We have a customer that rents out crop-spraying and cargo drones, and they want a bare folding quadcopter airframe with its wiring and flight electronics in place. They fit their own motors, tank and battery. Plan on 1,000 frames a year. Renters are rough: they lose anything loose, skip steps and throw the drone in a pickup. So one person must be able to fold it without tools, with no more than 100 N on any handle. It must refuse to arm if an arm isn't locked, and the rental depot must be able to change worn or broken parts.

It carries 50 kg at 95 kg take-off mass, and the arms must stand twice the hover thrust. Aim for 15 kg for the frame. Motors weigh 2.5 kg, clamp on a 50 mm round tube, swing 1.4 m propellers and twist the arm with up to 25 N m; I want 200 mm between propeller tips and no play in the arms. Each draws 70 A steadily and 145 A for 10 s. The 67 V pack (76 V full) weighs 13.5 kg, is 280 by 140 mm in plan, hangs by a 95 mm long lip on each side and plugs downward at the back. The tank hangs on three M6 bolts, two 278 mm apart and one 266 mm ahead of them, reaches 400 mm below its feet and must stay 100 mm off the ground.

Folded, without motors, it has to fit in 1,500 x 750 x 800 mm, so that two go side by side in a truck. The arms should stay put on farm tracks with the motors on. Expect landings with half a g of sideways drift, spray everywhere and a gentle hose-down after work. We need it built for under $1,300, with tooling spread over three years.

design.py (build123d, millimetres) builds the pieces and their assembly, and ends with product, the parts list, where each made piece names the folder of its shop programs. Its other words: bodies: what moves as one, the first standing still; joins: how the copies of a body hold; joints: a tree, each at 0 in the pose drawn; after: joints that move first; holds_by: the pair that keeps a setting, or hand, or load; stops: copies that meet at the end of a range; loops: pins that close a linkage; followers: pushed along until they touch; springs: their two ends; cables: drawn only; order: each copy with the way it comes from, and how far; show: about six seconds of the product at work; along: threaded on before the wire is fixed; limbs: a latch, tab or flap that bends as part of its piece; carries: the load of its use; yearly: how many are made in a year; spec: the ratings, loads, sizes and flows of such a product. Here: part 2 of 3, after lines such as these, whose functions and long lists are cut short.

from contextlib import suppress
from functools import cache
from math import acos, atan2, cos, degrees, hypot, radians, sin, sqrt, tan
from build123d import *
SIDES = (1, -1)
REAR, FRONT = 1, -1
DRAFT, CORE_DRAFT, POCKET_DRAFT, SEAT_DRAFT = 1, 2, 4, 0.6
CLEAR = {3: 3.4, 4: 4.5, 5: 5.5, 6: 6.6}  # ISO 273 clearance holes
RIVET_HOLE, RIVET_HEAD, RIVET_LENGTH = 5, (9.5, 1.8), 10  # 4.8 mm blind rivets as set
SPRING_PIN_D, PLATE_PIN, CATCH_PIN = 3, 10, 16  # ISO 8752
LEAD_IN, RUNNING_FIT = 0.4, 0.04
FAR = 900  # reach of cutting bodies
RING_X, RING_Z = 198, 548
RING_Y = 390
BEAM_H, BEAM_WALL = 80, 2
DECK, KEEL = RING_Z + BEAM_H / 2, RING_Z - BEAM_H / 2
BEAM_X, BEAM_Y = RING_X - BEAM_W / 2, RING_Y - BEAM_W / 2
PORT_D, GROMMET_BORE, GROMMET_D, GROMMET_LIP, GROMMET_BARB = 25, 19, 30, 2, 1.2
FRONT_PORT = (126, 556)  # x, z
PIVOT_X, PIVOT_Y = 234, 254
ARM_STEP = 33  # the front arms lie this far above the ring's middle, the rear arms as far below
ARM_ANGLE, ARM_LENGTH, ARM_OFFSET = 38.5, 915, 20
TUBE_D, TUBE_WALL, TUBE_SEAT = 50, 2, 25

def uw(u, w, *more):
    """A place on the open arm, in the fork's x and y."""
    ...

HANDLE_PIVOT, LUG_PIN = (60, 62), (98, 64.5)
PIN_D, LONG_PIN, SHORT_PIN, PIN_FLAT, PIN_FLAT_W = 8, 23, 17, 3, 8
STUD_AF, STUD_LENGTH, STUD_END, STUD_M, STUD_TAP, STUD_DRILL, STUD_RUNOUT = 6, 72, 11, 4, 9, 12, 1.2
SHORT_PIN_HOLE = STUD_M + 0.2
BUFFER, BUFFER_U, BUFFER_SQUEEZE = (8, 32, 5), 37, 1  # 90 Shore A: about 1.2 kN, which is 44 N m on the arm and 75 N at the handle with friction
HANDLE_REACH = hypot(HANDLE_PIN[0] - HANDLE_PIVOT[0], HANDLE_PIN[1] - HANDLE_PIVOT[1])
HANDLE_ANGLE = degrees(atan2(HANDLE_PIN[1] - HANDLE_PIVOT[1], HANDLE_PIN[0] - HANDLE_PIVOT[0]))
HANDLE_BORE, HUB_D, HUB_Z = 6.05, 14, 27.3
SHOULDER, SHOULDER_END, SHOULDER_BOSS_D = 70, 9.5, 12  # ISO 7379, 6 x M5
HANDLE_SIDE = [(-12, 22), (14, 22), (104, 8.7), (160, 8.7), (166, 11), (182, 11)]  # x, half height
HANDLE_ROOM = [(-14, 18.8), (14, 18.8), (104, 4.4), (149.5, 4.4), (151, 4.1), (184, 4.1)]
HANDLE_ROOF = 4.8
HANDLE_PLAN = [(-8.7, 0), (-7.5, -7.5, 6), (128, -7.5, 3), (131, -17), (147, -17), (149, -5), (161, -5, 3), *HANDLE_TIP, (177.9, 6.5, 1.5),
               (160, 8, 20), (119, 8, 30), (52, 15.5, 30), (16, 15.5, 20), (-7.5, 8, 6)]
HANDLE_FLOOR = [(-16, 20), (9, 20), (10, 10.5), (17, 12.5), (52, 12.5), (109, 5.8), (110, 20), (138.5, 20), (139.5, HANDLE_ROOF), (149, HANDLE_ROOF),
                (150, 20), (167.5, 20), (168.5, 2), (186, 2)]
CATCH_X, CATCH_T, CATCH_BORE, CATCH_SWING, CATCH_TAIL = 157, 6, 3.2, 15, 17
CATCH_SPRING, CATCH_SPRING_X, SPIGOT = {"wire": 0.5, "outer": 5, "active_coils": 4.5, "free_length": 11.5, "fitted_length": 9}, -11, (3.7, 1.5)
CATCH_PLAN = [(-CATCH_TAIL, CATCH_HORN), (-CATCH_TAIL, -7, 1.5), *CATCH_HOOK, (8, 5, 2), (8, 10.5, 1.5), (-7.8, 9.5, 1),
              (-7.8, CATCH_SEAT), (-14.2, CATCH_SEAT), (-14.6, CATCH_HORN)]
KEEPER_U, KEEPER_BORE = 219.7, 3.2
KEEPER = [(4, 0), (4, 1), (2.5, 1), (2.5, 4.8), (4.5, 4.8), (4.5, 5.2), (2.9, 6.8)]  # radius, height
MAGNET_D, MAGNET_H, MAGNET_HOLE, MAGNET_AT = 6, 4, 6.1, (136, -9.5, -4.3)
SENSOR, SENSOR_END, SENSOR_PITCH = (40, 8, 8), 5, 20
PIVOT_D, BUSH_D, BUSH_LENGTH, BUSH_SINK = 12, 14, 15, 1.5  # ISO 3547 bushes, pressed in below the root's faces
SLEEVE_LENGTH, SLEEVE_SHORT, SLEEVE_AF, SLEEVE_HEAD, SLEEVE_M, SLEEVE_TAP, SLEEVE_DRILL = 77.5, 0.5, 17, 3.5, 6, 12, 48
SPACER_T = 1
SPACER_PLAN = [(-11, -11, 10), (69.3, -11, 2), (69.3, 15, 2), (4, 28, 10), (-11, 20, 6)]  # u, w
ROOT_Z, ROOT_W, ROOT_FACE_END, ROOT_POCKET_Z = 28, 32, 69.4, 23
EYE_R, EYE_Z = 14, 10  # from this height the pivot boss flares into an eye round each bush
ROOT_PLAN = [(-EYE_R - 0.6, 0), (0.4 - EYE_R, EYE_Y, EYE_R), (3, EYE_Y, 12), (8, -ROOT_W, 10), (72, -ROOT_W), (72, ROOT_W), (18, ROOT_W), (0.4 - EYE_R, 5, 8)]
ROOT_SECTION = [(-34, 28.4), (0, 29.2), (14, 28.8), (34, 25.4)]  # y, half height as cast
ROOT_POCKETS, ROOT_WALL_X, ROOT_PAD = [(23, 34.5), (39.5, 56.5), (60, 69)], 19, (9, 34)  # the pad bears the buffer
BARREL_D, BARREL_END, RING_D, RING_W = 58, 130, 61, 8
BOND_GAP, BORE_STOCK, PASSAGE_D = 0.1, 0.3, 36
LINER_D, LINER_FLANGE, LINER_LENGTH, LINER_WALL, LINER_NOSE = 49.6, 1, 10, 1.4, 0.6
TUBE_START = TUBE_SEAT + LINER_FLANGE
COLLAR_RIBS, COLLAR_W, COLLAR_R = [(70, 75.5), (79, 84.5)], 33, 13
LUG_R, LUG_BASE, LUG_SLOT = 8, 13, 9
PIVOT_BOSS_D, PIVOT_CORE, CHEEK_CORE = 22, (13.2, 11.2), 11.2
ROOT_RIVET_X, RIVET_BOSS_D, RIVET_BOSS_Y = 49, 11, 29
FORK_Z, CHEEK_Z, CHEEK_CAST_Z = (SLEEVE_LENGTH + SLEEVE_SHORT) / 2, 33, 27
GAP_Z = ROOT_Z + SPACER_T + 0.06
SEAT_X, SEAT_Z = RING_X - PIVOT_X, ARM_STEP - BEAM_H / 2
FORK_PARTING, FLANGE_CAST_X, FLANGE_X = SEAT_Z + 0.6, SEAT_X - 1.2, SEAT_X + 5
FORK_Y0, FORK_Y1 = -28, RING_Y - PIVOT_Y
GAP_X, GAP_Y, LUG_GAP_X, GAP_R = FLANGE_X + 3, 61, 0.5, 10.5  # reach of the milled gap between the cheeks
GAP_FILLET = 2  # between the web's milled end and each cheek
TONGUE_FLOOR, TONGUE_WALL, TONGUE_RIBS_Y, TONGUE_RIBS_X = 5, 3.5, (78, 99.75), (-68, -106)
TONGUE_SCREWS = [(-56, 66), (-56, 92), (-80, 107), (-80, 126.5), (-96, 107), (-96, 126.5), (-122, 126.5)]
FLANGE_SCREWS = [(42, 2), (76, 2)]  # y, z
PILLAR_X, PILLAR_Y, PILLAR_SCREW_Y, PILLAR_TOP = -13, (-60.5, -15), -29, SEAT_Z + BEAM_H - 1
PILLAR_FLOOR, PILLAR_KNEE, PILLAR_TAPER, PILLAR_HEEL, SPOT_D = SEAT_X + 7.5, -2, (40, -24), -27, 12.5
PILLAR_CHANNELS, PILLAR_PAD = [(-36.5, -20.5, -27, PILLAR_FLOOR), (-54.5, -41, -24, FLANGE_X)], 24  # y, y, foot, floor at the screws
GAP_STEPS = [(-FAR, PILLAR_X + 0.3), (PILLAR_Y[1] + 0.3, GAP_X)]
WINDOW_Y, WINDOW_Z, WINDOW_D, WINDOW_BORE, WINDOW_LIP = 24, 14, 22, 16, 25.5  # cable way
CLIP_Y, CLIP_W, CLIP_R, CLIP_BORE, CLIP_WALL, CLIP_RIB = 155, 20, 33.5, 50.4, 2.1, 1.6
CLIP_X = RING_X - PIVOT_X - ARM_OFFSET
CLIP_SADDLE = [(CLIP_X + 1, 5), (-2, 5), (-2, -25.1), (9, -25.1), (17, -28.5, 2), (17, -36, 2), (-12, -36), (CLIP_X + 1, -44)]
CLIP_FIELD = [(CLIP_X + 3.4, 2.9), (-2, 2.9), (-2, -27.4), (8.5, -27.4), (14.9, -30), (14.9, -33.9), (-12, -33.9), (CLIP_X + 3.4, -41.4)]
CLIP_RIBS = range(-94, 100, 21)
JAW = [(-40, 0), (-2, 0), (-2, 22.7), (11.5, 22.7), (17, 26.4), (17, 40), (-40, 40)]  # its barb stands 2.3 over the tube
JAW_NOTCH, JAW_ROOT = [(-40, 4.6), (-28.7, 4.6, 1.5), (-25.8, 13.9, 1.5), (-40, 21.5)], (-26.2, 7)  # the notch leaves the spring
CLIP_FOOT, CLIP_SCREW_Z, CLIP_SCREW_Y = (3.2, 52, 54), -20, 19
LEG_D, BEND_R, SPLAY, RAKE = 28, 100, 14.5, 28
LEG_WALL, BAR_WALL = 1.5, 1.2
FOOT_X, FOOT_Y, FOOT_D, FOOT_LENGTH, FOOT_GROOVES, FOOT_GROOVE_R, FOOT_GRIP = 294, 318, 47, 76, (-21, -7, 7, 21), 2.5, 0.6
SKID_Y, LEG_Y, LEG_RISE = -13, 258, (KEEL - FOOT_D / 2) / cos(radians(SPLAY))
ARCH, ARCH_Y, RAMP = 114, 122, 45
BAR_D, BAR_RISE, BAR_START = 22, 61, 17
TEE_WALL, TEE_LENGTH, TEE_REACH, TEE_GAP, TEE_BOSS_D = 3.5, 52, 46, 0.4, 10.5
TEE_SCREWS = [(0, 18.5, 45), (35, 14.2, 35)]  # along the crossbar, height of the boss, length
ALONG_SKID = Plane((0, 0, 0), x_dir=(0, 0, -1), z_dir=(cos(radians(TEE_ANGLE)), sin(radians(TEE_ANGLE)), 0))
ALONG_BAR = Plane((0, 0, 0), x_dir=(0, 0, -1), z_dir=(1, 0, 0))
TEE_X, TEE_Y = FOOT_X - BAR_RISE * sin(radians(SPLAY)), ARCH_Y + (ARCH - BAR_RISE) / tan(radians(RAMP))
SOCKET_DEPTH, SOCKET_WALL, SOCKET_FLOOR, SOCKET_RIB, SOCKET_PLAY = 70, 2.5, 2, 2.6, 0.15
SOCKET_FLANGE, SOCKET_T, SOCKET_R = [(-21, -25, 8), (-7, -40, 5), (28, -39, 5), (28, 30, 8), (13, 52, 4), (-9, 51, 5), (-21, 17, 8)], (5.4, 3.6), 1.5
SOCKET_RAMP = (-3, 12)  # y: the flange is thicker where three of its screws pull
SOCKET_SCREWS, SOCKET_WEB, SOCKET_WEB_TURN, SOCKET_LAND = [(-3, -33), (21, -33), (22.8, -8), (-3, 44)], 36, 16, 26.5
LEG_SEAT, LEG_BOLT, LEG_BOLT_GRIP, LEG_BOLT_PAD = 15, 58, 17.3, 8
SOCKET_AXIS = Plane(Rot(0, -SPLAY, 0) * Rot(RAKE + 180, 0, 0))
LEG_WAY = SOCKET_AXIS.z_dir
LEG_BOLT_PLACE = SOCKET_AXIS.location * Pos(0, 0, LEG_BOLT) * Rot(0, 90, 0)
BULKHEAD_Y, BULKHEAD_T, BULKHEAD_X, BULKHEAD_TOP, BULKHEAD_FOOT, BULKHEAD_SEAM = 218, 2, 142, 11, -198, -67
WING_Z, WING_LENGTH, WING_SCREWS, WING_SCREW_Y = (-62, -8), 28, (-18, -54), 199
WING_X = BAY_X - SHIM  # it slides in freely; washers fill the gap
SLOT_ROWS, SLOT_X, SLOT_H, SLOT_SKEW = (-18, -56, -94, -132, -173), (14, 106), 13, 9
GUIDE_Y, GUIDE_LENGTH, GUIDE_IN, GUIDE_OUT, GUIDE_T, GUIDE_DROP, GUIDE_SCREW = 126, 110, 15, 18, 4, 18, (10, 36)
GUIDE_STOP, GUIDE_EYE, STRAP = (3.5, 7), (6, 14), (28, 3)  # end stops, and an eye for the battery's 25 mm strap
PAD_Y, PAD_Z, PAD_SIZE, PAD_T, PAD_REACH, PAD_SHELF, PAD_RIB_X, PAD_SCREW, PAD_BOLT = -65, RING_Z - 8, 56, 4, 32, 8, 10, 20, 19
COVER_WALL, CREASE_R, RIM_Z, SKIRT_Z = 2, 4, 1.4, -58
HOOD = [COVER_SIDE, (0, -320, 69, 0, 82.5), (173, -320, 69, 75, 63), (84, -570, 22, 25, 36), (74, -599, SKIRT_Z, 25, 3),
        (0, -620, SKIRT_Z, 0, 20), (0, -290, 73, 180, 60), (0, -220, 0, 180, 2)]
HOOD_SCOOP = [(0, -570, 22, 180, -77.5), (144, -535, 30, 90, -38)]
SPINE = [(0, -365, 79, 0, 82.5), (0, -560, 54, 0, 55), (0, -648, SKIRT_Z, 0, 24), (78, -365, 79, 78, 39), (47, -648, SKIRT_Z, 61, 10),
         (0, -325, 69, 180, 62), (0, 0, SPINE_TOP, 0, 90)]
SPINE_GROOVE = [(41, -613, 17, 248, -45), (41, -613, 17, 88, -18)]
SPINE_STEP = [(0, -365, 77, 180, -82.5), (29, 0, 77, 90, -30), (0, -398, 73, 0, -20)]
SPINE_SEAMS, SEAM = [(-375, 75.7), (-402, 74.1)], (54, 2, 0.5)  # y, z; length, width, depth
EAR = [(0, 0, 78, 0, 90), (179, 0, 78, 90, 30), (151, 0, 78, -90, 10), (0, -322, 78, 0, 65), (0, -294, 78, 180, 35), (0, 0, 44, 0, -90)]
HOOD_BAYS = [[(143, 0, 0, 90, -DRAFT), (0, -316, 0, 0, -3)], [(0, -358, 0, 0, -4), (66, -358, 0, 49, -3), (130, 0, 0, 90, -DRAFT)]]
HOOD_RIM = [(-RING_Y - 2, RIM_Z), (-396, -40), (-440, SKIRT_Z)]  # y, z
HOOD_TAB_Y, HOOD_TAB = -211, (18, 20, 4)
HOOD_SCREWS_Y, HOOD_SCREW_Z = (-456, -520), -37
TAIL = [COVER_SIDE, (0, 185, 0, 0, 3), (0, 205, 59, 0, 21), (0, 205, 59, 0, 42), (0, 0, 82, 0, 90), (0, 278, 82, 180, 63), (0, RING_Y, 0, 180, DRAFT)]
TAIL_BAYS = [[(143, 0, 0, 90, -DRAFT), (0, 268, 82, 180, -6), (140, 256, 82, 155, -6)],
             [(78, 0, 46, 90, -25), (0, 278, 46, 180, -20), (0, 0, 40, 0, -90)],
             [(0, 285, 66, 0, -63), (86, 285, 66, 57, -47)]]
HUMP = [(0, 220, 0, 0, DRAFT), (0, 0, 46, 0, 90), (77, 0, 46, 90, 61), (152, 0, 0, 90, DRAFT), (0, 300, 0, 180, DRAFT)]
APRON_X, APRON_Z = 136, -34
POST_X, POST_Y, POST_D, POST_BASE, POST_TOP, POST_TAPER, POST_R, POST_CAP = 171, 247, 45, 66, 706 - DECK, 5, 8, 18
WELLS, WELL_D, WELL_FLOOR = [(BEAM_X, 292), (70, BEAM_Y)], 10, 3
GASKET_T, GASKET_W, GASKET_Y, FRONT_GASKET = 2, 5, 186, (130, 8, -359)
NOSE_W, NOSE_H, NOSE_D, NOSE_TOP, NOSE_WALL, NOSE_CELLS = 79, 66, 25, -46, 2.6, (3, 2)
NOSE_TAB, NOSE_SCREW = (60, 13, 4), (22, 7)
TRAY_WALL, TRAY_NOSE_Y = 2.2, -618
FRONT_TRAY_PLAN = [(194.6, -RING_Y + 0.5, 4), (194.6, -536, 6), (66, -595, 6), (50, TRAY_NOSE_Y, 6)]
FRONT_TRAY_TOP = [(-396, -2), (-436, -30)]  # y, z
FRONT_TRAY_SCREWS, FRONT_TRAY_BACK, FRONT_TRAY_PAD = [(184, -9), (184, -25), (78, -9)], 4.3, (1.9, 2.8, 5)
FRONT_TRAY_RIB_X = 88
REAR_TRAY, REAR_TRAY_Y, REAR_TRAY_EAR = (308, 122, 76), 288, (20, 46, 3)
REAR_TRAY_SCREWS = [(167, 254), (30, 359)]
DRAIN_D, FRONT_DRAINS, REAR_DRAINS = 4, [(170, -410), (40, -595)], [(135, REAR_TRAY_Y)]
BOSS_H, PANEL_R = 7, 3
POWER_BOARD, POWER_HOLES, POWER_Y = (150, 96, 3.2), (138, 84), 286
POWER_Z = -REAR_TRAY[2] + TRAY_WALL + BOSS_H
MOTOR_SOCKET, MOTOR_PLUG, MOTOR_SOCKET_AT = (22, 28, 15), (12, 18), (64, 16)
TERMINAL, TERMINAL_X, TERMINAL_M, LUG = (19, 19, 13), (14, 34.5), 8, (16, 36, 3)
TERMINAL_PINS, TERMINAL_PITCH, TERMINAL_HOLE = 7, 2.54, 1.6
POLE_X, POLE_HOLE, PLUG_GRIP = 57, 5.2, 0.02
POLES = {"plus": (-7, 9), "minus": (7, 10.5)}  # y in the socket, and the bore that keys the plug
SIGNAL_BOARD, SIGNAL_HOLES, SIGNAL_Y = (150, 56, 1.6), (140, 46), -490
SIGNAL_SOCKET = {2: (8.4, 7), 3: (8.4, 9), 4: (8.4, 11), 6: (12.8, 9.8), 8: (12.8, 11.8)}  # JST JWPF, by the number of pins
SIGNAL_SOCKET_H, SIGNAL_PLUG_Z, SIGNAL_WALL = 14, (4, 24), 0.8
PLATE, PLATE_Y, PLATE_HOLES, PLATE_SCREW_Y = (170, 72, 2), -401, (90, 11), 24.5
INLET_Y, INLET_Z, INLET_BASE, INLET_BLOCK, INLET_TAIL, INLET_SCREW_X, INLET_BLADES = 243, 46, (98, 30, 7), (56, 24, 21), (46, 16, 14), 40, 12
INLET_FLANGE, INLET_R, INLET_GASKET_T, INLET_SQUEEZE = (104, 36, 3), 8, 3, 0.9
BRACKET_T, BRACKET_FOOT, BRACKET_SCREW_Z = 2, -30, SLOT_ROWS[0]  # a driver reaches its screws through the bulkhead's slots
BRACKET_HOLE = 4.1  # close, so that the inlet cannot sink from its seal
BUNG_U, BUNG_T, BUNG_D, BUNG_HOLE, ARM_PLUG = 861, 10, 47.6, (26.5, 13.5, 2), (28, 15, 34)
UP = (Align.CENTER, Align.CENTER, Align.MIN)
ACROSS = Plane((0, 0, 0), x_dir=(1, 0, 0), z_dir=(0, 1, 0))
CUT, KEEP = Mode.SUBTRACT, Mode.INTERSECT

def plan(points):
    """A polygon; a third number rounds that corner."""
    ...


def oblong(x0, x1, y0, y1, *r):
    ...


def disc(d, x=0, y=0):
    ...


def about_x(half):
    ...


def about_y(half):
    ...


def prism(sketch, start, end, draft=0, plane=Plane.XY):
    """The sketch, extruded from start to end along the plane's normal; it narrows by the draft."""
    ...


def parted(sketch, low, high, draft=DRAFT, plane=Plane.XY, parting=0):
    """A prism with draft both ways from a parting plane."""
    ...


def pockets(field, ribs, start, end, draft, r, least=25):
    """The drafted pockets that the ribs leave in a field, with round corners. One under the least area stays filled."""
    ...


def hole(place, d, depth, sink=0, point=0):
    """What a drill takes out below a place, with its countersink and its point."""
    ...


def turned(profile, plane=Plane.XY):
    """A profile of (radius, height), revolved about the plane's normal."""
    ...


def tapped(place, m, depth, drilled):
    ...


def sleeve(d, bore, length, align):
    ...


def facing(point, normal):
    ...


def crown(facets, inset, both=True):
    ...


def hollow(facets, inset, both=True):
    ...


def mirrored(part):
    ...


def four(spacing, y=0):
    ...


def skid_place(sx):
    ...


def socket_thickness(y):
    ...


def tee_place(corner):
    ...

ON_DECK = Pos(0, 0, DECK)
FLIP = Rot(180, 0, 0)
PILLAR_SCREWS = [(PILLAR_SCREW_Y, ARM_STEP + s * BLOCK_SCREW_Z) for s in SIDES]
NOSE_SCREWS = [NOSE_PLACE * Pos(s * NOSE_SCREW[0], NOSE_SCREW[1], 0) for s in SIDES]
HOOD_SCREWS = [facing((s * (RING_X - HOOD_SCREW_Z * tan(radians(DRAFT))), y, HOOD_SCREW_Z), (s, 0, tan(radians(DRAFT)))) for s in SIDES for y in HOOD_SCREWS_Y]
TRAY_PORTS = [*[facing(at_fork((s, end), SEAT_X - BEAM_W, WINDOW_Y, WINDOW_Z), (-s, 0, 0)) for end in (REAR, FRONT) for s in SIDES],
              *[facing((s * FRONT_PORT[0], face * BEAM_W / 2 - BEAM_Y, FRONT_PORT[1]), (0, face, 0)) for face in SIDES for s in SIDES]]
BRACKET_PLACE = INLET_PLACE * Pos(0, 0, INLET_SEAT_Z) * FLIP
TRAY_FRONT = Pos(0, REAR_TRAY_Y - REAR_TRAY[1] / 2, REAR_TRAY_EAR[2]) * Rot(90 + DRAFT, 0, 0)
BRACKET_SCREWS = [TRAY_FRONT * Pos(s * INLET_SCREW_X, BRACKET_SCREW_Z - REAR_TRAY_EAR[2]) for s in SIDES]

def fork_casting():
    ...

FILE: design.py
def pillar_channels():
    """Their floor is thicker under the screw."""
    y, z = PILLAR_SCREWS[1]
    with BuildPart() as channels:
        add([prism(oblong(a, b, foot, CHEEK_CAST_Z, 2), PILLAR_X + 0.2, FLANGE_X, DRAFT, Plane.YZ) for a, b, foot, _ in PILLAR_CHANNELS])
        add(prism(oblong(y - 10, y + 10, z - PILLAR_PAD / 2, z + PILLAR_PAD / 2), FLANGE_X, PILLAR_FLOOR, 30, Plane.YZ), mode=CUT)
    return channels.solids()


def fork_mouth():
    reach = 140
    with BuildPart() as mouth:
        add(prism(plan(about_x([(FLANGE_X, CHEEK_CAST_Z), (FLANGE_X + reach, CHEEK_CAST_Z + reach * tan(radians(DRAFT)))])), PILLAR_Y[0] + 3, FORK_Y1 + 10, plane=ACROSS))
        add(prism(disc(WINDOW_D + 1, WINDOW_Y, WINDOW_Z), FLANGE_X, FLANGE_CAST_X - 1, POCKET_DRAFT, Plane.YZ))
    return mouth.part


@cache
def make_right_fork():
    with BuildPart() as part:
        add(fork_casting())
        add(prism(oblong(-FAR, SEAT_X, -FAR, FAR), SEAT_Z, FAR), mode=CUT)
        for start, level in GAP_STEPS:
            add(prism(oblong(start, GAP_Y, -GAP_Z, GAP_Z, GAP_R), level, FAR, plane=Plane.YZ), mode=CUT)
        add(prism(oblong(LUG_GAP_X, FAR, -GAP_Z, GAP_Z, GAP_FILLET), -FAR, FAR, plane=Plane.XZ), mode=CUT)
        add(hole(Pos(0, 0, FORK_Z), PIVOT_D, 2 * FORK_Z, LEAD_IN), mode=CUT)
        add(hole(Pos(*uw(*HANDLE_PIVOT), SHOULDER / 2), HANDLE_BORE, SHOULDER, LEAD_IN), mode=CUT)
        add([hole(Pos(x, y, SEAT_Z), CLEAR[5], TONGUE_FLOOR) for x, y in TONGUE_SCREWS], mode=CUT)
        add([hole(facing((SEAT_X, y, z), (-1, 0, 0)), CLEAR[5], FLANGE_X - SEAT_X) for y, z in FLANGE_SCREWS], mode=CUT)
        add([hole(facing((PILLAR_FLOOR, y, z), (1, 0, 0)), CLEAR[6], PILLAR_FLOOR - SEAT_X) for y, z in PILLAR_SCREWS], mode=CUT)
        add(hole(facing((PILLAR_FLOOR + 2, *PILLAR_SCREWS[0]), (1, 0, 0)), SPOT_D, 2), mode=CUT)
    return part.part


def make_left_fork():
    return mirrored(make_right_fork())


def root_bore_core():
    r = TUBE_D / 2 + BOND_GAP - BORE_STOCK
    seat = TUBE_SEAT + BORE_STOCK
    return turned([(0, ROOT_WALL_X - 1.5), (PASSAGE_D / 2 - 0.5, ROOT_WALL_X - 1.5), (PASSAGE_D / 2, seat),
                   (r - (BARREL_END - seat) * tan(radians(SEAT_DRAFT)), seat), (r, BARREL_END), (0, BARREL_END)], Plane.YZ)


def root_tail_room():
    return oblong(-40, ROOT_WALL_X, -ROOT_POCKET_Z, ROOT_POCKET_Z, 2)


@cache
def root_casting():
    lug_x, lug_y = LUG_PIN[0], LUG_PIN[1] - ARM_OFFSET
    r, ring, pad_x, pad_z = BARREL_D / 2, RING_D / 2, ROOT_PAD[0] / 2, ROOT_PAD[1] / 2
    with BuildPart() as lug:
        add(prism(plan([(lug_x - LUG_BASE, 22), (lug_x + LUG_BASE, 22), (lug_x + LUG_R - 1, lug_y + LUG_R, LUG_R), (lug_x - LUG_R + 1, lug_y + LUG_R, LUG_R)]), -r, r))
        add(prism(oblong(0, BARREL_END, -LONG_PIN / 2 - 0.4, LONG_PIN / 2 + 0.4), 20, 60, DRAFT, ACROSS), mode=KEEP)
        add(prism(oblong(0, BARREL_END, -LUG_SLOT / 2 - 0.5, LUG_SLOT / 2 + 0.5), lug_y + LUG_R, r + 1, CORE_DRAFT, ACROSS), mode=CUT)
    with BuildPart() as collar:
        add([parted(oblong(x0, x1, -COLLAR_W - 0.5, COLLAR_W + 0.5), -COLLAR_W - 1, COLLAR_W + 1, plane=ACROSS) for x0, x1 in COLLAR_RIBS])
        add(prism(plan(about_x([(-COLLAR_W, COLLAR_W - 1, COLLAR_R), (0, COLLAR_W), (COLLAR_W, COLLAR_W - 1, COLLAR_R)])), 0, FAR, plane=Plane.YZ), mode=KEEP)
    with BuildPart() as part:
        add(prism(plan(ROOT_PLAN), -FORK_Z, FORK_Z))
        add(prism(plan(about_x(ROOT_SECTION)), -FAR, FAR, plane=Plane.YZ), mode=KEEP)
        for s in SIDES:
            add([prism(oblong(x0, x1, -ROOT_POCKET_Z, ROOT_POCKET_Z, 2), s * ROOT_W, 0, CORE_DRAFT, ACROSS) for x0, x1 in ROOT_POCKETS], mode=CUT)
            add(prism(root_tail_room(), -ARM_OFFSET + s * (ROOT_W + ARM_OFFSET), -ARM_OFFSET, DRAFT, ACROSS), mode=CUT)
        add(turned([(0, ROOT_WALL_X + 1), (r - 1, ROOT_WALL_X + 1), (r - 1, COLLAR_RIBS[0][0] + 2), (r, COLLAR_RIBS[0][0] + 2), (r, BARREL_END - RING_W - 1),
                    (ring, BARREL_END - RING_W), (ring, BARREL_END - 1), (ring - 1, BARREL_END), (0, BARREL_END)], Plane.YZ))
        add([collar.part, lug.part])
        add(prism(oblong(BUFFER_U - pad_x, BUFFER_U + pad_x, -pad_z, pad_z, 1), ROOT_W / 2, ROOT_W, DRAFT, ACROSS))
        with Locations((0, -ARM_OFFSET)):
            add(turned(about_x([(0, ROOT_POCKET_Z), (EYE_R - 0.5, ROOT_POCKET_Z), (PIVOT_BOSS_D / 2, EYE_Z)])))
        for s in SIDES:
            add(prism(disc(RIVET_BOSS_D, ROOT_RIVET_X), s * (r - 4), s * RIVET_BOSS_Y, POCKET_DRAFT, ACROSS))
        add(root_bore_core(), mode=CUT)
        add(root_pivot_core(), mode=CUT)
    return part.part


def root_pivot_core():
    return turned([(0, -ROOT_W), (PIVOT_CORE[1] / 2, -ROOT_W), (PIVOT_CORE[0] / 2, ROOT_W), (PIVOT_CORE[0] / 2, FAR), (0, FAR)]).moved(Pos(0, -ARM_OFFSET))


def make_arm_root():
    with BuildPart() as part:
        add(root_casting())
        for s in SIDES:
            add(prism(oblong(-FAR, ROOT_FACE_END, -FAR, FAR), s * ROOT_Z, s * FAR), mode=CUT)
        add(hole(facing((BARREL_END, 0, 0), (1, 0, 0)), TUBE_D + 2 * BOND_GAP, BARREL_END - TUBE_SEAT, 2 * LEAD_IN), mode=CUT)
        add(hole(Pos(0, -ARM_OFFSET, ROOT_Z), BUSH_D, 2 * ROOT_Z, LEAD_IN), mode=CUT)
        add(hole(Pos(LUG_PIN[0], LUG_PIN[1] - ARM_OFFSET, ROOT_Z), PIN_D, 2 * ROOT_Z), mode=CUT)
        add(hole(facing((ROOT_RIVET_X, ROOT_W, 0), (0, 1, 0)), RIVET_HOLE, 2 * ROOT_W), mode=CUT)
    return part.part


def make_arm_tube():
    with BuildPart() as part:
        with BuildSketch(Plane.YZ):
            Circle(TUBE_D / 2)  # the open end takes a motor base for 50 mm tube
            Circle(TUBE_D / 2 - TUBE_WALL, mode=CUT)
        extrude(amount=ARM_LENGTH - TUBE_START)
        for u, d, depth in ((ROOT_RIVET_X, RIVET_HOLE, 2 * TUBE_D), (KEEPER_U, KEEPER_BORE, TUBE_D), (KEEPER_U - SENSOR_PITCH, KEEPER_BORE, TUBE_D)):
            add(hole(facing((u - TUBE_START, TUBE_D, 0), (0, 1, 0)), d, depth), mode=CUT)
    return part.part


def make_root_liner():
    """Its flange parts the tube's cut end from the aluminium, and its neck keeps the leads off the cast edge."""
    foot, nose = PASSAGE_D / 2 - 0.1, PASSAGE_D / 2 - 0.7
    with BuildPart() as part:
        add(turned([(foot - LINER_WALL, 0, 1), (LINER_D / 2, 0), (LINER_D / 2, LINER_FLANGE), (foot, LINER_FLANGE),
                    (nose, LINER_LENGTH, LINER_NOSE), (nose - LINER_WALL, LINER_LENGTH, LINER_NOSE)]))
    return part.part


def spacer_outline():
    with BuildSketch() as flat:
        add(plan(SPACER_PLAN))
        Circle(PIVOT_D / 2 + 0.15, mode=CUT)
    return flat.sketch


def make_hinge_spacer():
    with BuildPart() as part:
        extrude(spacer_outline(), SPACER_T)
    return part.part


def hexagon(af):
    with BuildSketch() as sketch:
        RegularPolygon(af / 2, 6, major_radius=False)
    return sketch.sketch


def make_sleeve_pin():
    r, corner = (PIVOT_D - RUNNING_FIT) / 2, SLEEVE_AF / 2 + 1.5
    with BuildPart() as part:
        add(prism(hexagon(SLEEVE_AF), -SLEEVE_LENGTH, SLEEVE_HEAD))
        add(turned([(0, -SLEEVE_LENGTH), (r - 0.3, -SLEEVE_LENGTH), (r, 0.6 - SLEEVE_LENGTH), (r, 0), (corner, 0),
                    (corner, SLEEVE_HEAD - 1), (corner - 2, SLEEVE_HEAD), (0, SLEEVE_HEAD)]), mode=KEEP)
        add(tapped(Pos(0, 0, -SLEEVE_LENGTH) * FLIP, SLEEVE_M, SLEEVE_TAP, SLEEVE_DRILL), mode=CUT)
    return part.part


# ---------------------------------------------------------------- lock
def handle_room():
    low = min(p[1] for p in HANDLE_PLAN) - 1
    with BuildPart() as room:
        add(prism(plan(about_x(HANDLE_ROOM)), low, -low, 1.5, ACROSS))
        add(prism(plan([*HANDLE_FLOOR, (HANDLE_FLOOR[-1][0], low), (HANDLE_FLOOR[0][0], low)]), -HUB_Z, HUB_Z), mode=KEEP)
    return room.part


@cache
def handle_casting():
    tube = (Pos(*HANDLE_PIVOT) * Rot(0, 0, HANDLE_ANGLE)).inverse() * Pos(0, ARM_OFFSET)
    with BuildPart() as hub:
        Cylinder(HUB_D / 2, 2 * HUB_Z + 2)
        add(parted(oblong(-HUB_D, HUB_D, -HUB_Z, HUB_Z), -HUB_D, HUB_D, plane=ACROSS), mode=KEEP)
    with BuildPart() as part:
        add(parted(plan(about_x(HANDLE_SIDE)), -20, 20, 1.5, ACROSS))
        add(prism(plan(HANDLE_PLAN), -HUB_Z, HUB_Z), mode=KEEP)
        add(hub.part)
        add(handle_room(), mode=CUT)
        add(prism(disc(SPIGOT[0], CATCH_X + CATCH_SPRING_X), HANDLE_ROOF, HANDLE_ROOF - SPIGOT[1], POCKET_DRAFT, ACROSS))
        # The saddle lies on the tube, and is the stop past dead centre.
        add(prism(disc(TUBE_D), 0, FAR, plane=Plane.YZ).moved(tube), mode=CUT)
    return part.part


def make_lock_handle():
    with BuildPart() as part:
        add(handle_casting())
        Hole(HANDLE_BORE / 2)
        for at, d in (((HANDLE_REACH, 0), PIN_D), ((CATCH_X, 0), SPRING_PIN_D), (MAGNET_AT[:2], MAGNET_HOLE)):
            with Locations(at):
                Hole(d / 2)
    return part.part


def make_safety_catch():
    with BuildPart() as part:
        extrude(plan(CATCH_PLAN), CATCH_T)
        Hole(CATCH_BORE / 2)
    return part.part


def make_catch_spring():
    d = CATCH_SPRING["outer"]
    return sleeve(d, d - 2 * CATCH_SPRING["wire"], CATCH_SPRING["fitted_length"], UP)


def make_keeper():
    with BuildPart() as part:
        add(turned([(KEEPER_BORE / 2, 0), *KEEPER, (KEEPER_BORE / 2, KEEPER[-1][1])]))
    return part.part


def make_buffer():
    with BuildPart() as part:
        Box(*BUFFER, align=UP)
    return part.part


def link_pin(length, flats, bore):
    with BuildPart() as part:
        Cylinder((PIN_D - RUNNING_FIT) / 2, length)
        chamfer(part.edges().filter_by(GeomType.CIRCLE), LEAD_IN)
        for s, width in flats:
            with Locations((s * (PIN_FLAT + PIN_D / 2), 0)):
                Box(PIN_D, PIN_D, width, mode=CUT)
        add(prism(disc(bore), -PIN_D, PIN_D, plane=Plane.YZ), mode=CUT)
    return part.part


def make_long_pin():
    return link_pin(LONG_PIN, [(1, PIN_FLAT_W)], STUD_M)


def make_short_pin():
    return link_pin(SHORT_PIN, [(1, PIN_FLAT_W), (-1, SHORT_PIN)], SHORT_PIN_HOLE)


def make_link_stud():
    r = STUD_M / 2
    with BuildPart() as part:
        extrude(hexagon(STUD_AF), STUD_LENGTH)
        add(turned([(0, 0), (r, 0), (r, 0.5 - STUD_END), (r - 0.5, -STUD_END), (0, -STUD_END)]))
        add(tapped(Pos(0, 0, STUD_LENGTH), STUD_M, STUD_TAP, STUD_DRILL), mode=CUT)
    return part.part


def clip_holes():
    return [hole(facing((CLIP_X, CLIP_SCREW_Z, s * CLIP_SCREW_Y), (-1, 0, 0)), CLEAR[4], CLIP_FOOT[0]) for s in SIDES]


@cache
def make_parking_clip():
    r, (t, height, width) = CLIP_BORE / 2, CLIP_FOOT
    with BuildSketch() as outline:
        Circle(CLIP_R)
        add(plan(JAW), mode=KEEP)
        add(plan(CLIP_SADDLE))
        Circle(r, mode=CUT)
    with BuildSketch() as field:
        Circle(CLIP_R - CLIP_WALL)
        with Locations((-CLIP_WALL, CLIP_WALL)):
            add(plan(JAW), mode=KEEP)
        add(plan(CLIP_FIELD))
        Circle(r + CLIP_WALL, mode=CUT)
        add(plan([(-FAR, CLIP_FIELD[0][1]), CLIP_FIELD[1], JAW_NOTCH[3]]), mode=CUT)
    ribs = [oblong(-FAR, 0, -CLIP_RIB / 2, CLIP_RIB / 2).rotate(Axis.Z, a) for a in CLIP_RIBS]
    foot = oblong(CLIP_X - 1, CLIP_X + t, CLIP_SCREW_Z - height / 2, CLIP_SCREW_Z + height / 2)
    with BuildPart() as part:
        add(parted(outline.sketch, -CLIP_W / 2, CLIP_W / 2))
        for s in SIDES:
            add(pockets(field.sketch, ribs, s * CLIP_W / 2, s * CLIP_RIB / 2, DRAFT, 0.7, least=8), mode=CUT)
            add(prism(plan(JAW_NOTCH), s * CLIP_W / 2, 0, DRAFT), mode=CUT)
        add(parted(foot, -width / 2, width / 2, SEAT_DRAFT))
        split(bisect_by=Plane.YZ.offset(CLIP_X))
        add(clip_holes(), mode=CUT)
    return part.part


# ---------------------------------------------------------------- landing gear
def down_leg(distance):
    """The point of a leg's centre line so far below the beam, in the skid's plane."""
    return (LEG_Y + distance * sin(radians(RAKE)), LEG_RISE - distance * cos(radians(RAKE)))


def skid_corners():
    """The corners of a skid's centre line, from one leg's top to the other's."""
    return about_y([down_leg(LEG_SEAT), (LEG_Y + LEG_RISE * tan(radians(RAKE)), 0), (ARCH_Y + ARCH / tan(radians(RAMP)), 0), (ARCH_Y, ARCH)])


def skid_holes():
    legs = [facing((0, *p), (1, 0, 0)) for p in about_y([down_leg(LEG_BOLT)])]
    tees = [skid_place(1).inverse() * tee_place((1, end)) for end in (FRONT, REAR)]
    return [p * Pos(0, 0, LEG_D / 2) for p in legs + tees]


def make_skid():
    with BuildPart() as part:
        with BuildLine(Plane.YZ) as path:
            FilletPolyline(*skid_corners(), radius=BEND_R)
        line = path.wire()
        with BuildSketch(Plane(line @ 0, x_dir=(1, 0, 0), z_dir=line % 0)):
            Circle(LEG_D / 2)
            Circle(LEG_D / 2 - LEG_WALL, mode=CUT)
        sweep(path=line)
        add([hole(p, CLEAR[4], LEG_D + 1).moved(Pos(p.z_axis.direction / 2)) for p in skid_holes()], mode=CUT)
    return part.part


def socket_slab():
    return prism(plan([(-FAR, 0), *[(y, -socket_thickness(y)) for y in (-FAR, *SOCKET_RAMP, FAR)], (FAR, 0)]), -FAR, FAR, plane=Plane.YZ)


@cache
def socket_moulding():
    """It hangs under the side beam, with x outward and y the way that the leg rakes. Its draft runs along the leg.
    A landing with 0.5 g of drift puts 54 N m on it, and 75 MPa at the sleeve's root; moist, it bears 105."""
    lean, top = tan(radians(SEAT_DRAFT)), -LEG_SEAT
    mouth = LEG_D / 2 + SOCKET_PLAY + (SOCKET_DEPTH - LEG_SEAT) * lean
    taper, pad = (SOCKET_DEPTH - top) * lean, LEG_BOLT_GRIP + (LEG_BOLT - top) * lean
    with BuildPart() as web:
        add(prism(oblong(-SOCKET_RIB / 2, SOCKET_RIB / 2, -SOCKET_WEB - 1, 0), 0, SOCKET_DEPTH, SEAT_DRAFT))
        add(prism(plan([(0, 0), (0, SOCKET_DEPTH), (-mouth, LEG_BOLT), (-SOCKET_WEB, SOCKET_WEB * tan(radians(RAKE)) + SOCKET_FLOOR)]), -FAR, FAR, plane=Plane.YZ), mode=KEEP)
    with BuildPart() as sleeve:
        add(turned([(0, top), (mouth + SOCKET_WALL + taper, top), (mouth + SOCKET_WALL, SOCKET_DEPTH), (0, SOCKET_DEPTH)]))
        add([prism(oblong(-pad, pad, -LEG_BOLT_PAD / 2, LEG_BOLT_PAD / 2), top, SOCKET_DEPTH, SEAT_DRAFT), web.part.rotate(Axis.Z, SOCKET_WEB_TURN)])
    with BuildPart() as flange:
        add(prism(plan(SOCKET_FLANGE), -SOCKET_T[0], 0))
        add(socket_slab(), mode=KEEP)
    with BuildPart() as bore:
        add(turned([(0, top), (mouth - taper, top), (mouth, SOCKET_DEPTH), (0, SOCKET_DEPTH)]))
        # Six ribs bear the tube's end, and run up the drafted bore as lands that are bored parallel.
        with PolarLocations(0, 6):
            add(prism(oblong(-SOCKET_RIB / 2, SOCKET_RIB / 2, LEG_D / 4, mouth + 2), top, SOCKET_DEPTH - 3, SEAT_DRAFT), mode=CUT)
        add(prism(disc(LEG_D), SOCKET_DEPTH, LEG_SEAT, SEAT_DRAFT))
        split(bisect_by=Plane(SOCKET_AXIS.location.inverse()).offset(-SOCKET_FLOOR), keep=Keep.BOTTOM)
    with BuildPart() as part:
        add(sleeve.part.moved(SOCKET_AXIS.location))
        split(bisect_by=Plane.XY.offset(-1), keep=Keep.BOTTOM)
        add(flange.part)
        fillet(part.edges(Select.NEW), SOCKET_R)
        add(bore.part.moved(SOCKET_AXIS.location), mode=CUT)
        split(bisect_by=Plane(SOCKET_AXIS.x_dir * SOCKET_LAND, z_dir=-SOCKET_AXIS.x_dir - LEG_WAY * lean))  # a land for the gate
    return part.part


def make_leg_socket_a():
    with BuildPart() as part:
        add(socket_moulding())
        add(prism(disc(LEG_D + SOCKET_PLAY), LEG_SEAT, SOCKET_DEPTH, plane=SOCKET_AXIS), mode=CUT)
        add([hole(Pos(x, y), CLEAR[4], socket_thickness(y)) for x, y in SOCKET_SCREWS], mode=CUT)
        add(hole(LEG_BOLT_PLACE * Pos(0, 0, LEG_D), CLEAR[4], 2 * LEG_D), mode=CUT)
    return part.part


def make_leg_socket_b():
    return mirrored(make_leg_socket_a())


def make_crossbar():
    with BuildPart() as part:
        with BuildSketch(Plane.YZ):
            Circle(BAR_D / 2)
            Circle(BAR_D / 2 - BAR_WALL, mode=CUT)
        extrude(amount=TEE_X - BAR_START, both=True)
        with Locations(*[(s * (TEE_X - x), 0) for s in SIDES for x, _, _ in TEE_SCREWS[1:]]):
            Hole(CLEAR[4] / 2)
    return part.part


def tee_bores():
    return [prism(disc(LEG_D), -TEE_LENGTH, TEE_LENGTH, plane=ALONG_SKID), prism(disc(BAR_D), 0, TEE_LENGTH, plane=ALONG_BAR)]


@cache
def make_tee_half_a():
    r, b, half = LEG_D / 2, BAR_D / 2, TEE_LENGTH / 2
    with BuildPart() as part:
        add(turned(about_x([(0, half), (r, half), (r + TEE_WALL, half - 1.5, 1)]), ALONG_SKID))
        add(turned([(0, 0), (b + TEE_WALL, 0), (b + TEE_WALL, TEE_REACH + 1), (0, TEE_REACH + 1)], ALONG_BAR))
        split(bisect_by=Plane((TEE_REACH, 0, 0), z_dir=(-1, 0, -tan(radians(DRAFT)))))
        add([prism(disc(TEE_BOSS_D, x), 0, h, CORE_DRAFT) for x, h, _ in TEE_SCREWS])
        add([prism(disc(TEE_BOSS_D, x), h, TEE_LENGTH) for x, h, _ in TEE_SCREWS], mode=CUT)
        add(tee_bores(), mode=CUT)
        split(bisect_by=Plane.XY.offset(TEE_GAP))  # the gap that the screws draw shut
        with Locations(*[(x, 0) for x, _, _ in TEE_SCREWS]):
            Hole(CLEAR[4] / 2)
    return part.part


def make_tee_half_b():
    return mirrored(make_tee_half_a())


def make_foot_sleeve():
    half = FOOT_LENGTH / 2
    with BuildPart() as part:
        add(turned(about_x([((LEG_D - FOOT_GRIP) / 2, half), (LEG_D / 2 + 3, half), (FOOT_D / 2, half - 6, 5)])))
        with Locations(*[(0, 0, z) for z in FOOT_GROOVES]):
            Torus(FOOT_D / 2 + 0.5, FOOT_GROOVE_R, mode=CUT)
    return part.part


# ---------------------------------------------------------------- bay
def bulkhead_outline(wing):
    x0, x1 = SLOT_X
    side = [(BULKHEAD_X, BULKHEAD_FOOT, 8), (BULKHEAD_X, WING_Z[0], 2), (wing, WING_Z[0]), (wing, WING_Z[1]), (BULKHEAD_X, WING_Z[1], 2), (BULKHEAD_X, BULKHEAD_TOP, 4)]
    slot = [(x0, -SLOT_H / 2), (x1 - SLOT_SKEW, -SLOT_H / 2), (x1, SLOT_H / 2), (x0 + SLOT_SKEW, SLOT_H / 2)]
    with BuildSketch() as flat:
        add(plan(about_y(side)))
        add([plan([(s * x, z + y, 2) for x, y in slot]) for s in SIDES for z in SLOT_ROWS], mode=CUT)
    return flat.sketch

def make_bulkhead():
    """Drawn lying on its back, with the two flanges up."""
    t = BULKHEAD_T
    with BuildPart() as part:
        add(prism(plan(about_y([(WING_X, 0, 2 * t), (WING_X, WING_LENGTH), (WING_X - t, WING_LENGTH), (WING_X - t, t, t)])), -FAR, FAR, plane=Plane.XZ))
        extrude(bulkhead_outline(RING_X), WING_LENGTH, mode=KEEP)
        add([prism(disc(CLEAR[4], z, BULKHEAD_Y - WING_SCREW_Y), -RING_X, RING_X, plane=Plane.YZ) for z in WING_SCREWS], mode=CUT)
    return part.part


def strap_way():
    return prism(oblong(GUIDE_EYE[0] - 1.5, GUIDE_EYE[1] + 0.5, -STRAP[0] / 2, STRAP[0] / 2), 0, GUIDE_T + STRAP[1], CORE_DRAFT)


@cache
def make_battery_guide():
    half, wall = GUIDE_LENGTH / 2, 3
    ribs = [oblong(-FAR, FAR, y - 1, y + 1) for y in (-half / 2, 0, half / 2)]
    with BuildPart() as part:
        add(prism(plan(about_x([(-GUIDE_IN, half, 4), (GUIDE_OUT, half, 9)])), 0, GUIDE_T, 15))
        add(prism(plan(about_x([(-GUIDE_IN, half, 4), (0, half)])), 0, -GUIDE_DROP, DRAFT))
        add(pockets(oblong(wall - GUIDE_IN, -wall, wall - half, half - wall), ribs, -GUIDE_DROP, GUIDE_T - wall, DRAFT, 1.5), mode=CUT)
        add([prism(oblong(4 - GUIDE_IN, 3, s * (half - 1.5), s * (half - 1.5 - GUIDE_STOP[0])), GUIDE_T, GUIDE_T + GUIDE_STOP[1], POCKET_DRAFT) for s in SIDES])
        add(prism(oblong(*GUIDE_EYE, -STRAP[0] / 2 - GUIDE_T, STRAP[0] / 2 + GUIDE_T, 1), GUIDE_T, 2 * GUIDE_T + STRAP[1], CORE_DRAFT))
        add(strap_way(), mode=CUT)
        with Locations(*about_x([GUIDE_SCREW])):
            Hole(CLEAR[4] / 2)
    return part.part


def tank_bolt():
    """Each foot of the tank is bolted down with an M6, whose nut lies between the gussets."""
    return facing((0, PAD_SHELF + PAD_T / 2, PAD_BOLT), (0, 1, 0))


def pad_moulding():
    half = PAD_SIZE / 2
    with BuildPart() as gussets:
        add([prism(oblong(s * PAD_RIB_X - 1.5, s * PAD_RIB_X + 1.5, -half, PAD_SHELF), PAD_T, PAD_REACH, SEAT_DRAFT) for s in SIDES])
        add(prism(plan([(2 - half, PAD_T), (PAD_SHELF, PAD_T), (PAD_SHELF, PAD_REACH - 1)]), -half, half, plane=Plane.YZ), mode=KEEP)
    with BuildPart() as part:
        add(prism(oblong(-half, half, -half, half, 6), 0, PAD_T, DRAFT))
        add(prism(oblong(2 - half, half - 2, PAD_SHELF - PAD_T / 2, PAD_SHELF + PAD_T / 2, 1), PAD_T, PAD_REACH, SEAT_DRAFT))
        add(gussets.part)
        with GridLocations(2 * PAD_SCREW, 2 * PAD_SCREW, 2, 2):
            Hole(CLEAR[4] / 2)
    return part.part


def make_tank_pad():
    with BuildPart() as part:
        add(pad_moulding())
        add(hole(tank_bolt(), CLEAR[6], PAD_T), mode=CUT)
    return part.part


# ---------------------------------------------------------------- covers and trays
def seam(along, z):
    """The section of a shallow groove in a face at this height."""
    _, width, depth = SEAM
    return [(along + x, z + y) for x, y in about_y([(width / 2 - depth, -depth), (width / 2 + depth, depth)])]


@cache
def hood_body(inset):
    with BuildPart() as body:
        add(crown(HOOD, inset))
        add(hollow(HOOD_SCOOP, inset), mode=CUT)
        with BuildPart():
            add(crown(SPINE, inset))
            add(prism(oblong(-BULKHEAD_X, BULKHEAD_X, -FAR, 0), -FAR, FAR), mode=KEEP)
        ear, groove = crown(EAR, inset, both=False), hollow(SPINE_GROOVE, inset, both=False)
        add([ear, mirrored(ear)])
        for cutter in (groove, mirrored(groove), hollow(SPINE_STEP, inset), *[hollow(bay, inset) for bay in HOOD_BAYS]):
            add(cutter, mode=CUT)
    return body.part


def under_hood():
    """All that lies below the front cover's rim, with its notches for the forks and the nose bracket."""
    fork_top, fork_end = ARM_STEP + FORK_Z - BEAM_H / 2 + 1, -PIVOT_Y - PILLAR_Y[0]
    with BuildPart() as body:
        add(prism(plan([(0, RIM_Z), *HOOD_RIM, (-FAR, SKIRT_Z), (-FAR, -FAR), (0, -FAR)]), -FAR, FAR, plane=Plane.YZ))
        for s in SIDES:
            add(prism(plan([(fork_end + 1, RIM_Z), (fork_end, fork_top), (-RING_Y - 1, fork_top), HOOD_RIM[0]]), s * (RING_X - 8), s * FAR, plane=Plane.YZ))
        add(prism(oblong(-NOSE_W / 2 - 1.5, NOSE_W / 2 + 1.5, -FAR, TRAY_NOSE_Y), SKIRT_Z, NOSE_TOP + 0.5, CORE_DRAFT))
    return body.part


@cache
def hood_moulding():
    w, length, t = HOOD_TAB
    with BuildPart() as part:
        add(hood_body(0))
        add(hood_body(COVER_WALL), mode=CUT)
        add(under_hood(), mode=CUT)
        add([prism(plan(seam(*at)), -SEAM[0] / 2, SEAM[0] / 2, plane=Plane.YZ) for at in SPINE_SEAMS], mode=CUT)
        for s in SIDES:
            add(parted(oblong(s * BEAM_X - w / 2, s * BEAM_X + w / 2, HOOD_TAB_Y - length / 2 - 1, HOOD_TAB_Y + length / 2 - 2, 1.5), 0, t, CORE_DRAFT, parting=RIM_Z))
            add(hole(Pos(s * BEAM_X, HOOD_TAB_Y, t), CLEAR[4], t), mode=CUT)
    return part.part


def make_front_cover():
    with BuildPart() as part:
        add(hood_moulding())
        add([hole(p * Pos(0, 0, 1), CLEAR[3], COVER_WALL + 2) for p in HOOD_SCREWS], mode=CUT)
    return part.part


@cache
def tail_body(inset):
    r, top = POST_D / 2 - inset, POST_TOP - inset
    post = turned([(0, POST_BASE), (r, POST_BASE), (r - (top - POST_BASE) * tan(radians(POST_TAPER)), top, POST_R - inset), (0, top)])
    r, floor = WELL_D / 2 + inset, WELL_FLOOR * (1 - inset / COVER_WALL)
    well = turned([(0, floor), (r, floor), (r + POST_TOP * tan(radians(DRAFT)), POST_TOP), (0, POST_TOP)])
    with BuildPart() as body:
        add(crown(TAIL, inset))
        for bay in TAIL_BAYS:
            add(hollow(bay, inset), mode=CUT)
        add(crown(HUMP, inset))
        with Locations(*about_y([(POST_X, POST_Y)])):
            add(post)
        with Locations(*about_y(WELLS)):
            add(well, mode=CUT)
    return body.part


def under_tail():
    """All that lies below the rear cover's rim and round its apron."""
    with BuildPart() as body:
        add(prism(oblong(-FAR, FAR, 0, FAR), -FAR, RIM_Z))
        add(prism(oblong(-APRON_X, APRON_X, BULKHEAD_Y - 8, BULKHEAD_Y + 14), RIM_Z, APRON_Z, 5), mode=CUT)
    return body.part


@cache
def make_rear_cover():
    with BuildPart() as part:
        add(tail_body(0))
        add(tail_body(COVER_WALL), mode=CUT)
        add(under_tail(), mode=CUT)
        cap = turned(seam(POST_CAP / 2, POST_TOP))
        with Locations(*about_y([(POST_X, POST_Y)])):
            add(cap, mode=CUT)
        for x, y in about_y(WELLS):
            add(prism(disc(WELL_D + COVER_WALL, x, y), RIM_Z, 0, CORE_DRAFT))
            add(hole(Pos(x, y, WELL_FLOOR), CLEAR[4], WELL_FLOOR), mode=CUT)
        with Locations((0, INLET_Y, INLET_Z)):
            add(prism(inlet_outline(INLET_BASE, 0.6), 1, -COVER_WALL - 0.5, DRAFT), mode=CUT)
    return part.part


def rear_gasket_points():
    x, y = RING_X - 0.5, RING_Y - 0.5
    return about_y([(x, y, 4), (x, GASKET_Y), (x - GASKET_W, GASKET_Y), (x - GASKET_W, y - GASKET_W, 2)])


def make_rear_gasket():
    with BuildPart() as part:
        extrude(plan(rear_gasket_points()), GASKET_T)
    return part.part


def make_front_gasket():
    with BuildPart() as part:
        Box(*FRONT_GASKET[:2], GASKET_T, align=UP)
    return part.part


def make_nose_bracket():
    """Drawn lying on its back, with the top edge at y = 0."""
    half, t = NOSE_W / 2, NOSE_WALL
    pitch_x, pitch_y = (NOSE_W - t - 1) / NOSE_CELLS[0], (NOSE_H - t - 1) / NOSE_CELLS[1]
    with BuildSketch() as cells:
        with Locations((0, -NOSE_H / 2)):
            with GridLocations(pitch_x, pitch_y, *NOSE_CELLS):
                RectangleRounded(pitch_x - t + 0.4, pitch_y - t + 0.4, 1.5)
    with BuildPart() as part:
        add(prism(oblong(-half, half, -NOSE_H, 0, 3), 0, NOSE_D, DRAFT))
        add(prism(oblong(-NOSE_TAB[0] / 2, NOSE_TAB[0] / 2, -NOSE_TAB[1], NOSE_TAB[1], 4), 0, NOSE_TAB[2], DRAFT))
        add(prism(cells.sketch, NOSE_D, t, DRAFT), mode=CUT)
        with Locations(*about_y([NOSE_SCREW, (pitch_x, -(NOSE_H + pitch_y) / 2)])):  # the lower pair takes the camera's M3 screws
            Hole(CLEAR[3] / 2)
    return part.part


def insert_bosses(points, floor, m):
    with BuildPart() as bosses:
        add([prism(disc(2 * m + 2.5, x, y), floor, floor + BOSS_H, DRAFT) for x, y in points])
        add([hole(Pos(x, y, floor + BOSS_H), m + 1, BOSS_H) for x, y in points], mode=CUT)
    return bosses.part


def front_tray_body(inset):
    """The tray is sized at its floor, and widens upward."""
    with BuildSketch() as rim:
        add(plan(about_y(FRONT_TRAY_PLAN)))
        offset(amount=-SKIRT_Z * tan(radians(SEAT_DRAFT)) - inset)
    with BuildPart() as body:
        add(prism(rim.sketch, 0, SKIRT_Z + inset, SEAT_DRAFT))
        lean = tan(radians(SEAT_DRAFT)) if inset else 0
        split(bisect_by=Plane((0, -RING_Y - inset, 0), z_dir=(0, -1, lean)))
    return body.part


def over_front_tray():
    return prism(plan([(0, FRONT_TRAY_TOP[0][1]), *FRONT_TRAY_TOP, (-FAR, FRONT_TRAY_TOP[1][1]), (-FAR, FAR), (0, FAR)]), -FAR, FAR, plane=Plane.YZ)


def front_tray_openings():
    spots = [*[(CLEAR[4], x, z) for x, z in about_y(FRONT_TRAY_SCREWS)], *[(GROMMET_D + 1, s * FRONT_PORT[0], FRONT_PORT[1] - DECK) for s in SIDES]]
    return [prism(disc(*spot), RING_Y, RING_Y + FRONT_TRAY_BACK + 0.4, DRAFT, Plane.XZ) for spot in spots]


@cache
def front_tray_moulding():
    floor, side, (outside, inside, half) = SKIRT_Z + TRAY_WALL, FRONT_TRAY_PLAN[0][0], FRONT_TRAY_PAD
    with BuildPart() as ribs:
        add([prism(oblong(s * FRONT_TRAY_RIB_X - TRAY_WALL / 2, s * FRONT_TRAY_RIB_X + TRAY_WALL / 2, TRAY_NOSE_Y, -RING_Y), floor, 0, SEAT_DRAFT) for s in SIDES])
        add(front_tray_body(TRAY_WALL / 2), mode=KEEP)
    with BuildPart() as part:
        add(front_tray_body(0))
        add(front_tray_body(TRAY_WALL), mode=CUT)
        # Pads outside for the cover to bear on, and inside for the inserts
        for reach, start, end in ((outside, FRONT_TRAY_TOP[1][1], SKIRT_Z), (-inside, floor, 0)):
            add([prism(oblong(s * (side + reach), s * (side - 1), y - half, y + half), start, end, SEAT_DRAFT) for s in SIDES for y in HOOD_SCREWS_Y])
        # The screws in the back pull through thicker pads, close to the side walls and the ribs.
        add([prism(oblong(s * (x - 8), s * end, -RING_Y - FRONT_TRAY_BACK, -RING_Y - 1), floor, 0, SEAT_DRAFT)
             for s in SIDES for (x, _), end in zip(FRONT_TRAY_SCREWS[1:], (side - 1.5, FRONT_TRAY_RIB_X + 0.5))])
        add(ribs.part)
        add(over_front_tray(), mode=CUT)
        add(insert_bosses(four(SIGNAL_HOLES, SIGNAL_Y), floor, 3))
        add(front_tray_openings(), mode=CUT)
        add([hole(Pos(x, y, floor), DRAIN_D, TRAY_WALL) for x, y in about_y(FRONT_DRAINS)], mode=CUT)
    return part.part


def make_front_tray():
    with BuildPart() as part:
        add(front_tray_moulding())
        add([hole(p, 4, 10) for p in HOOD_SCREWS], mode=CUT)
        add([hole(p * Pos(0, 0, 1), CLEAR[3], TRAY_WALL + 2) for p in NOSE_SCREWS], mode=CUT)
    return part.part


def rear_tray_body(inset):
    x, y = REAR_TRAY[0] / 2 - inset, REAR_TRAY[1] / 2 - inset
    return prism(oblong(-x, x, REAR_TRAY_Y - y, REAR_TRAY_Y + y, 10 - inset), REAR_TRAY_EAR[2], inset - REAR_TRAY[2], DRAFT)


@cache
def rear_tray_moulding():
    reach, width, t = REAR_TRAY_EAR
    (_, side_y), (end_x, _) = REAR_TRAY_SCREWS
    x, y = REAR_TRAY[0] / 2 + reach, REAR_TRAY_Y + REAR_TRAY[1] / 2 + reach
    with BuildPart() as part:
        add(rear_tray_body(0))
        add(prism(oblong(-x, x, side_y - width / 2, side_y + width / 2, 5), t, 0, DRAFT))
        add(prism(oblong(-end_x - 12, end_x + 12, REAR_TRAY_Y, y, 5), t, 0, DRAFT))
        add(rear_tray_body(TRAY_WALL), mode=CUT)
        add(insert_bosses(four(POWER_HOLES, POWER_Y), POWER_Z - BOSS_H, 4))
        add([hole(Pos(x, y, t), CLEAR[4], t) for x, y in about_y(REAR_TRAY_SCREWS)], mode=CUT)
        add([hole(Pos(x, y, POWER_Z - BOSS_H), DRAIN_D, TRAY_WALL) for x, y in about_y(REAR_DRAINS)], mode=CUT)
    return part.part


def make_rear_tray():
    with BuildPart() as part:
        add(rear_tray_moulding())
        add([hole(ON_DECK.inverse() * p * FLIP, WINDOW_D, 12) for p in TRAY_PORTS[:2]], mode=CUT)
        add([hole(p * Pos(0, 0, 1), BRACKET_HOLE, TRAY_WALL + 2) for p in BRACKET_SCREWS], mode=CUT)
    return part.part


# ---------------------------------------------------------------- electrics
def panel_outline(size, holes, d, y=0):
    with BuildSketch() as flat:
        RectangleRounded(size[0], size[1], PANEL_R)
        with Locations(*four(holes, y)):
            Circle(d / 2, mode=CUT)
    return flat.sketch


def panel(size, holes, d, y=0):
    with BuildPart() as part:
        extrude(panel_outline(size, holes, d, y), size[2])
    return part.part


def make_power_board():
    with BuildPart() as part:
        add(panel(POWER_BOARD, POWER_HOLES, 4.3))
        with Locations(*about_y([(x, 0) for x in TERMINAL_X])):
            with GridLocations(TERMINAL_PITCH, TERMINAL_PITCH, TERMINAL_PINS, TERMINAL_PINS):
                Hole(TERMINAL_HOLE / 2)
        with Locations(*four((2 * POLE_X, 2 * MOTOR_SOCKET_AT[1]))):
            with Locations(*[(0, y) for y, _ in POLES.values()]):
                Hole(POLE_HOLE / 2)
    return part.part


def make_signal_board():
    return panel(SIGNAL_BOARD, SIGNAL_HOLES, 3.2)


def make_controller_plate():
    """Screwed straight onto the front beam, it rings at over 200 Hz, far above the rotors."""
    return panel(PLATE, PLATE_HOLES, CLEAR[4], PLATE_SCREW_Y)


def make_lead_bung():
    """Drawn free. It parks the motor plug 20 mm inside the arm; both are drawn out by hand to connect the motor."""
    with BuildPart() as part:
        with BuildSketch():
            Circle(BUNG_D / 2)
            RectangleRounded(*BUNG_HOLE, mode=CUT)
        extrude(amount=BUNG_T)
    return part.part


def housing(size, r=2):
    with BuildPart() as part:
        with BuildSketch():
            RectangleRounded(size[0], size[1], r)
        extrude(amount=size[2])
    return part.part


def signal_plug_body(pins, grip):
    x, y = (size / 2 - SIGNAL_WALL + grip for size in SIGNAL_SOCKET[pins])
    return prism(plan(about_x([(-x, y, 2), (x, y, 0.5)])), *SIGNAL_PLUG_Z)


def make_signal_socket(pins):
    with BuildPart() as part:
        Box(*SIGNAL_SOCKET[pins], SIGNAL_SOCKET_H, align=UP)
        add(signal_plug_body(pins, 0), mode=CUT)
    return part.part


def make_signal_plug(pins):
    with BuildPart() as part:
        add(signal_plug_body(pins, PLUG_GRIP))
    return part.part


def motor_plug_nose(pole, grip=0):
    y, d = POLES[pole]
    return prism(disc(d + 2 * grip, y, MOTOR_SOCKET[2] / 2), 0, MOTOR_SOCKET[0] / 2, plane=Plane.YZ)


def make_motor_socket():
    with BuildPart() as part:
        Box(*MOTOR_SOCKET, align=UP)
        add([motor_plug_nose(pole) for pole in POLES], mode=CUT)
    return part.part


def make_motor_plug(pole):
    """One pole to a plug, so that it passes every port and the conduit."""
    (d, length), mouth = MOTOR_PLUG, MOTOR_SOCKET[0] / 2
    with BuildPart() as part:
        add(prism(disc(d, POLES[pole][0], MOTOR_SOCKET[2] / 2), mouth, mouth + length, plane=Plane.YZ))
        add(motor_plug_nose(pole, PLUG_GRIP))
    return part.part


def make_power_terminal():
    with BuildPart() as part:
        Box(*TERMINAL, align=UP)
        add(hole(Pos(0, 0, TERMINAL[2]), TERMINAL_M, TERMINAL[2] - 2), mode=CUT)
    return part.part


def make_cable_lug():
    """A right-angle tube lug."""
    w, height, t = LUG
    with BuildPart() as part:
        add(prism(oblong(-w / 2, w / 2, -1.5 * w, w / 2, 6), 0, t))
        with Locations((0, -w)):
            Cylinder(w / 2 - 1, height / 2, align=UP)
        Hole(TERMINAL_M / 2 + 0.2)
    return part.part


def inlet_outline(size, grow=0):
    with BuildSketch() as sketch:
        RectangleRounded(size[0] + 2 * grow, size[1] + 2 * grow, INLET_R + grow + (size[1] - INLET_BASE[1]) / 2)
    return sketch.sketch


def make_inlet_gasket():
    with BuildPart() as part:
        extrude(inlet_outline(INLET_FLANGE), INLET_GASKET_T)
        extrude(inlet_outline(INLET_BASE), INLET_GASKET_T, mode=CUT)
    return part.part


def bracket_leg():
    """Inside the bracket, as (y, z): the corner of its bend, and the end of the leg that lies on the tray."""
    wall = BRACKET_PLACE.inverse() * ON_DECK * TRAY_FRONT
    reach = (wall.position.Z - BRACKET_T) / cos(radians(DRAFT))
    return [tuple((wall * Pos(0, along)).position)[1:] for along in (reach, BRACKET_FOOT - REAR_TRAY_EAR[2])]


def bracket_openings():
    x, y = INLET_TAIL[0] / 2 + 1, INLET_TAIL[1] / 2 + 1
    return [oblong(-x, x, -y, y, 1), *[disc(CLEAR[4], s * INLET_SCREW_X) for s in SIDES]]
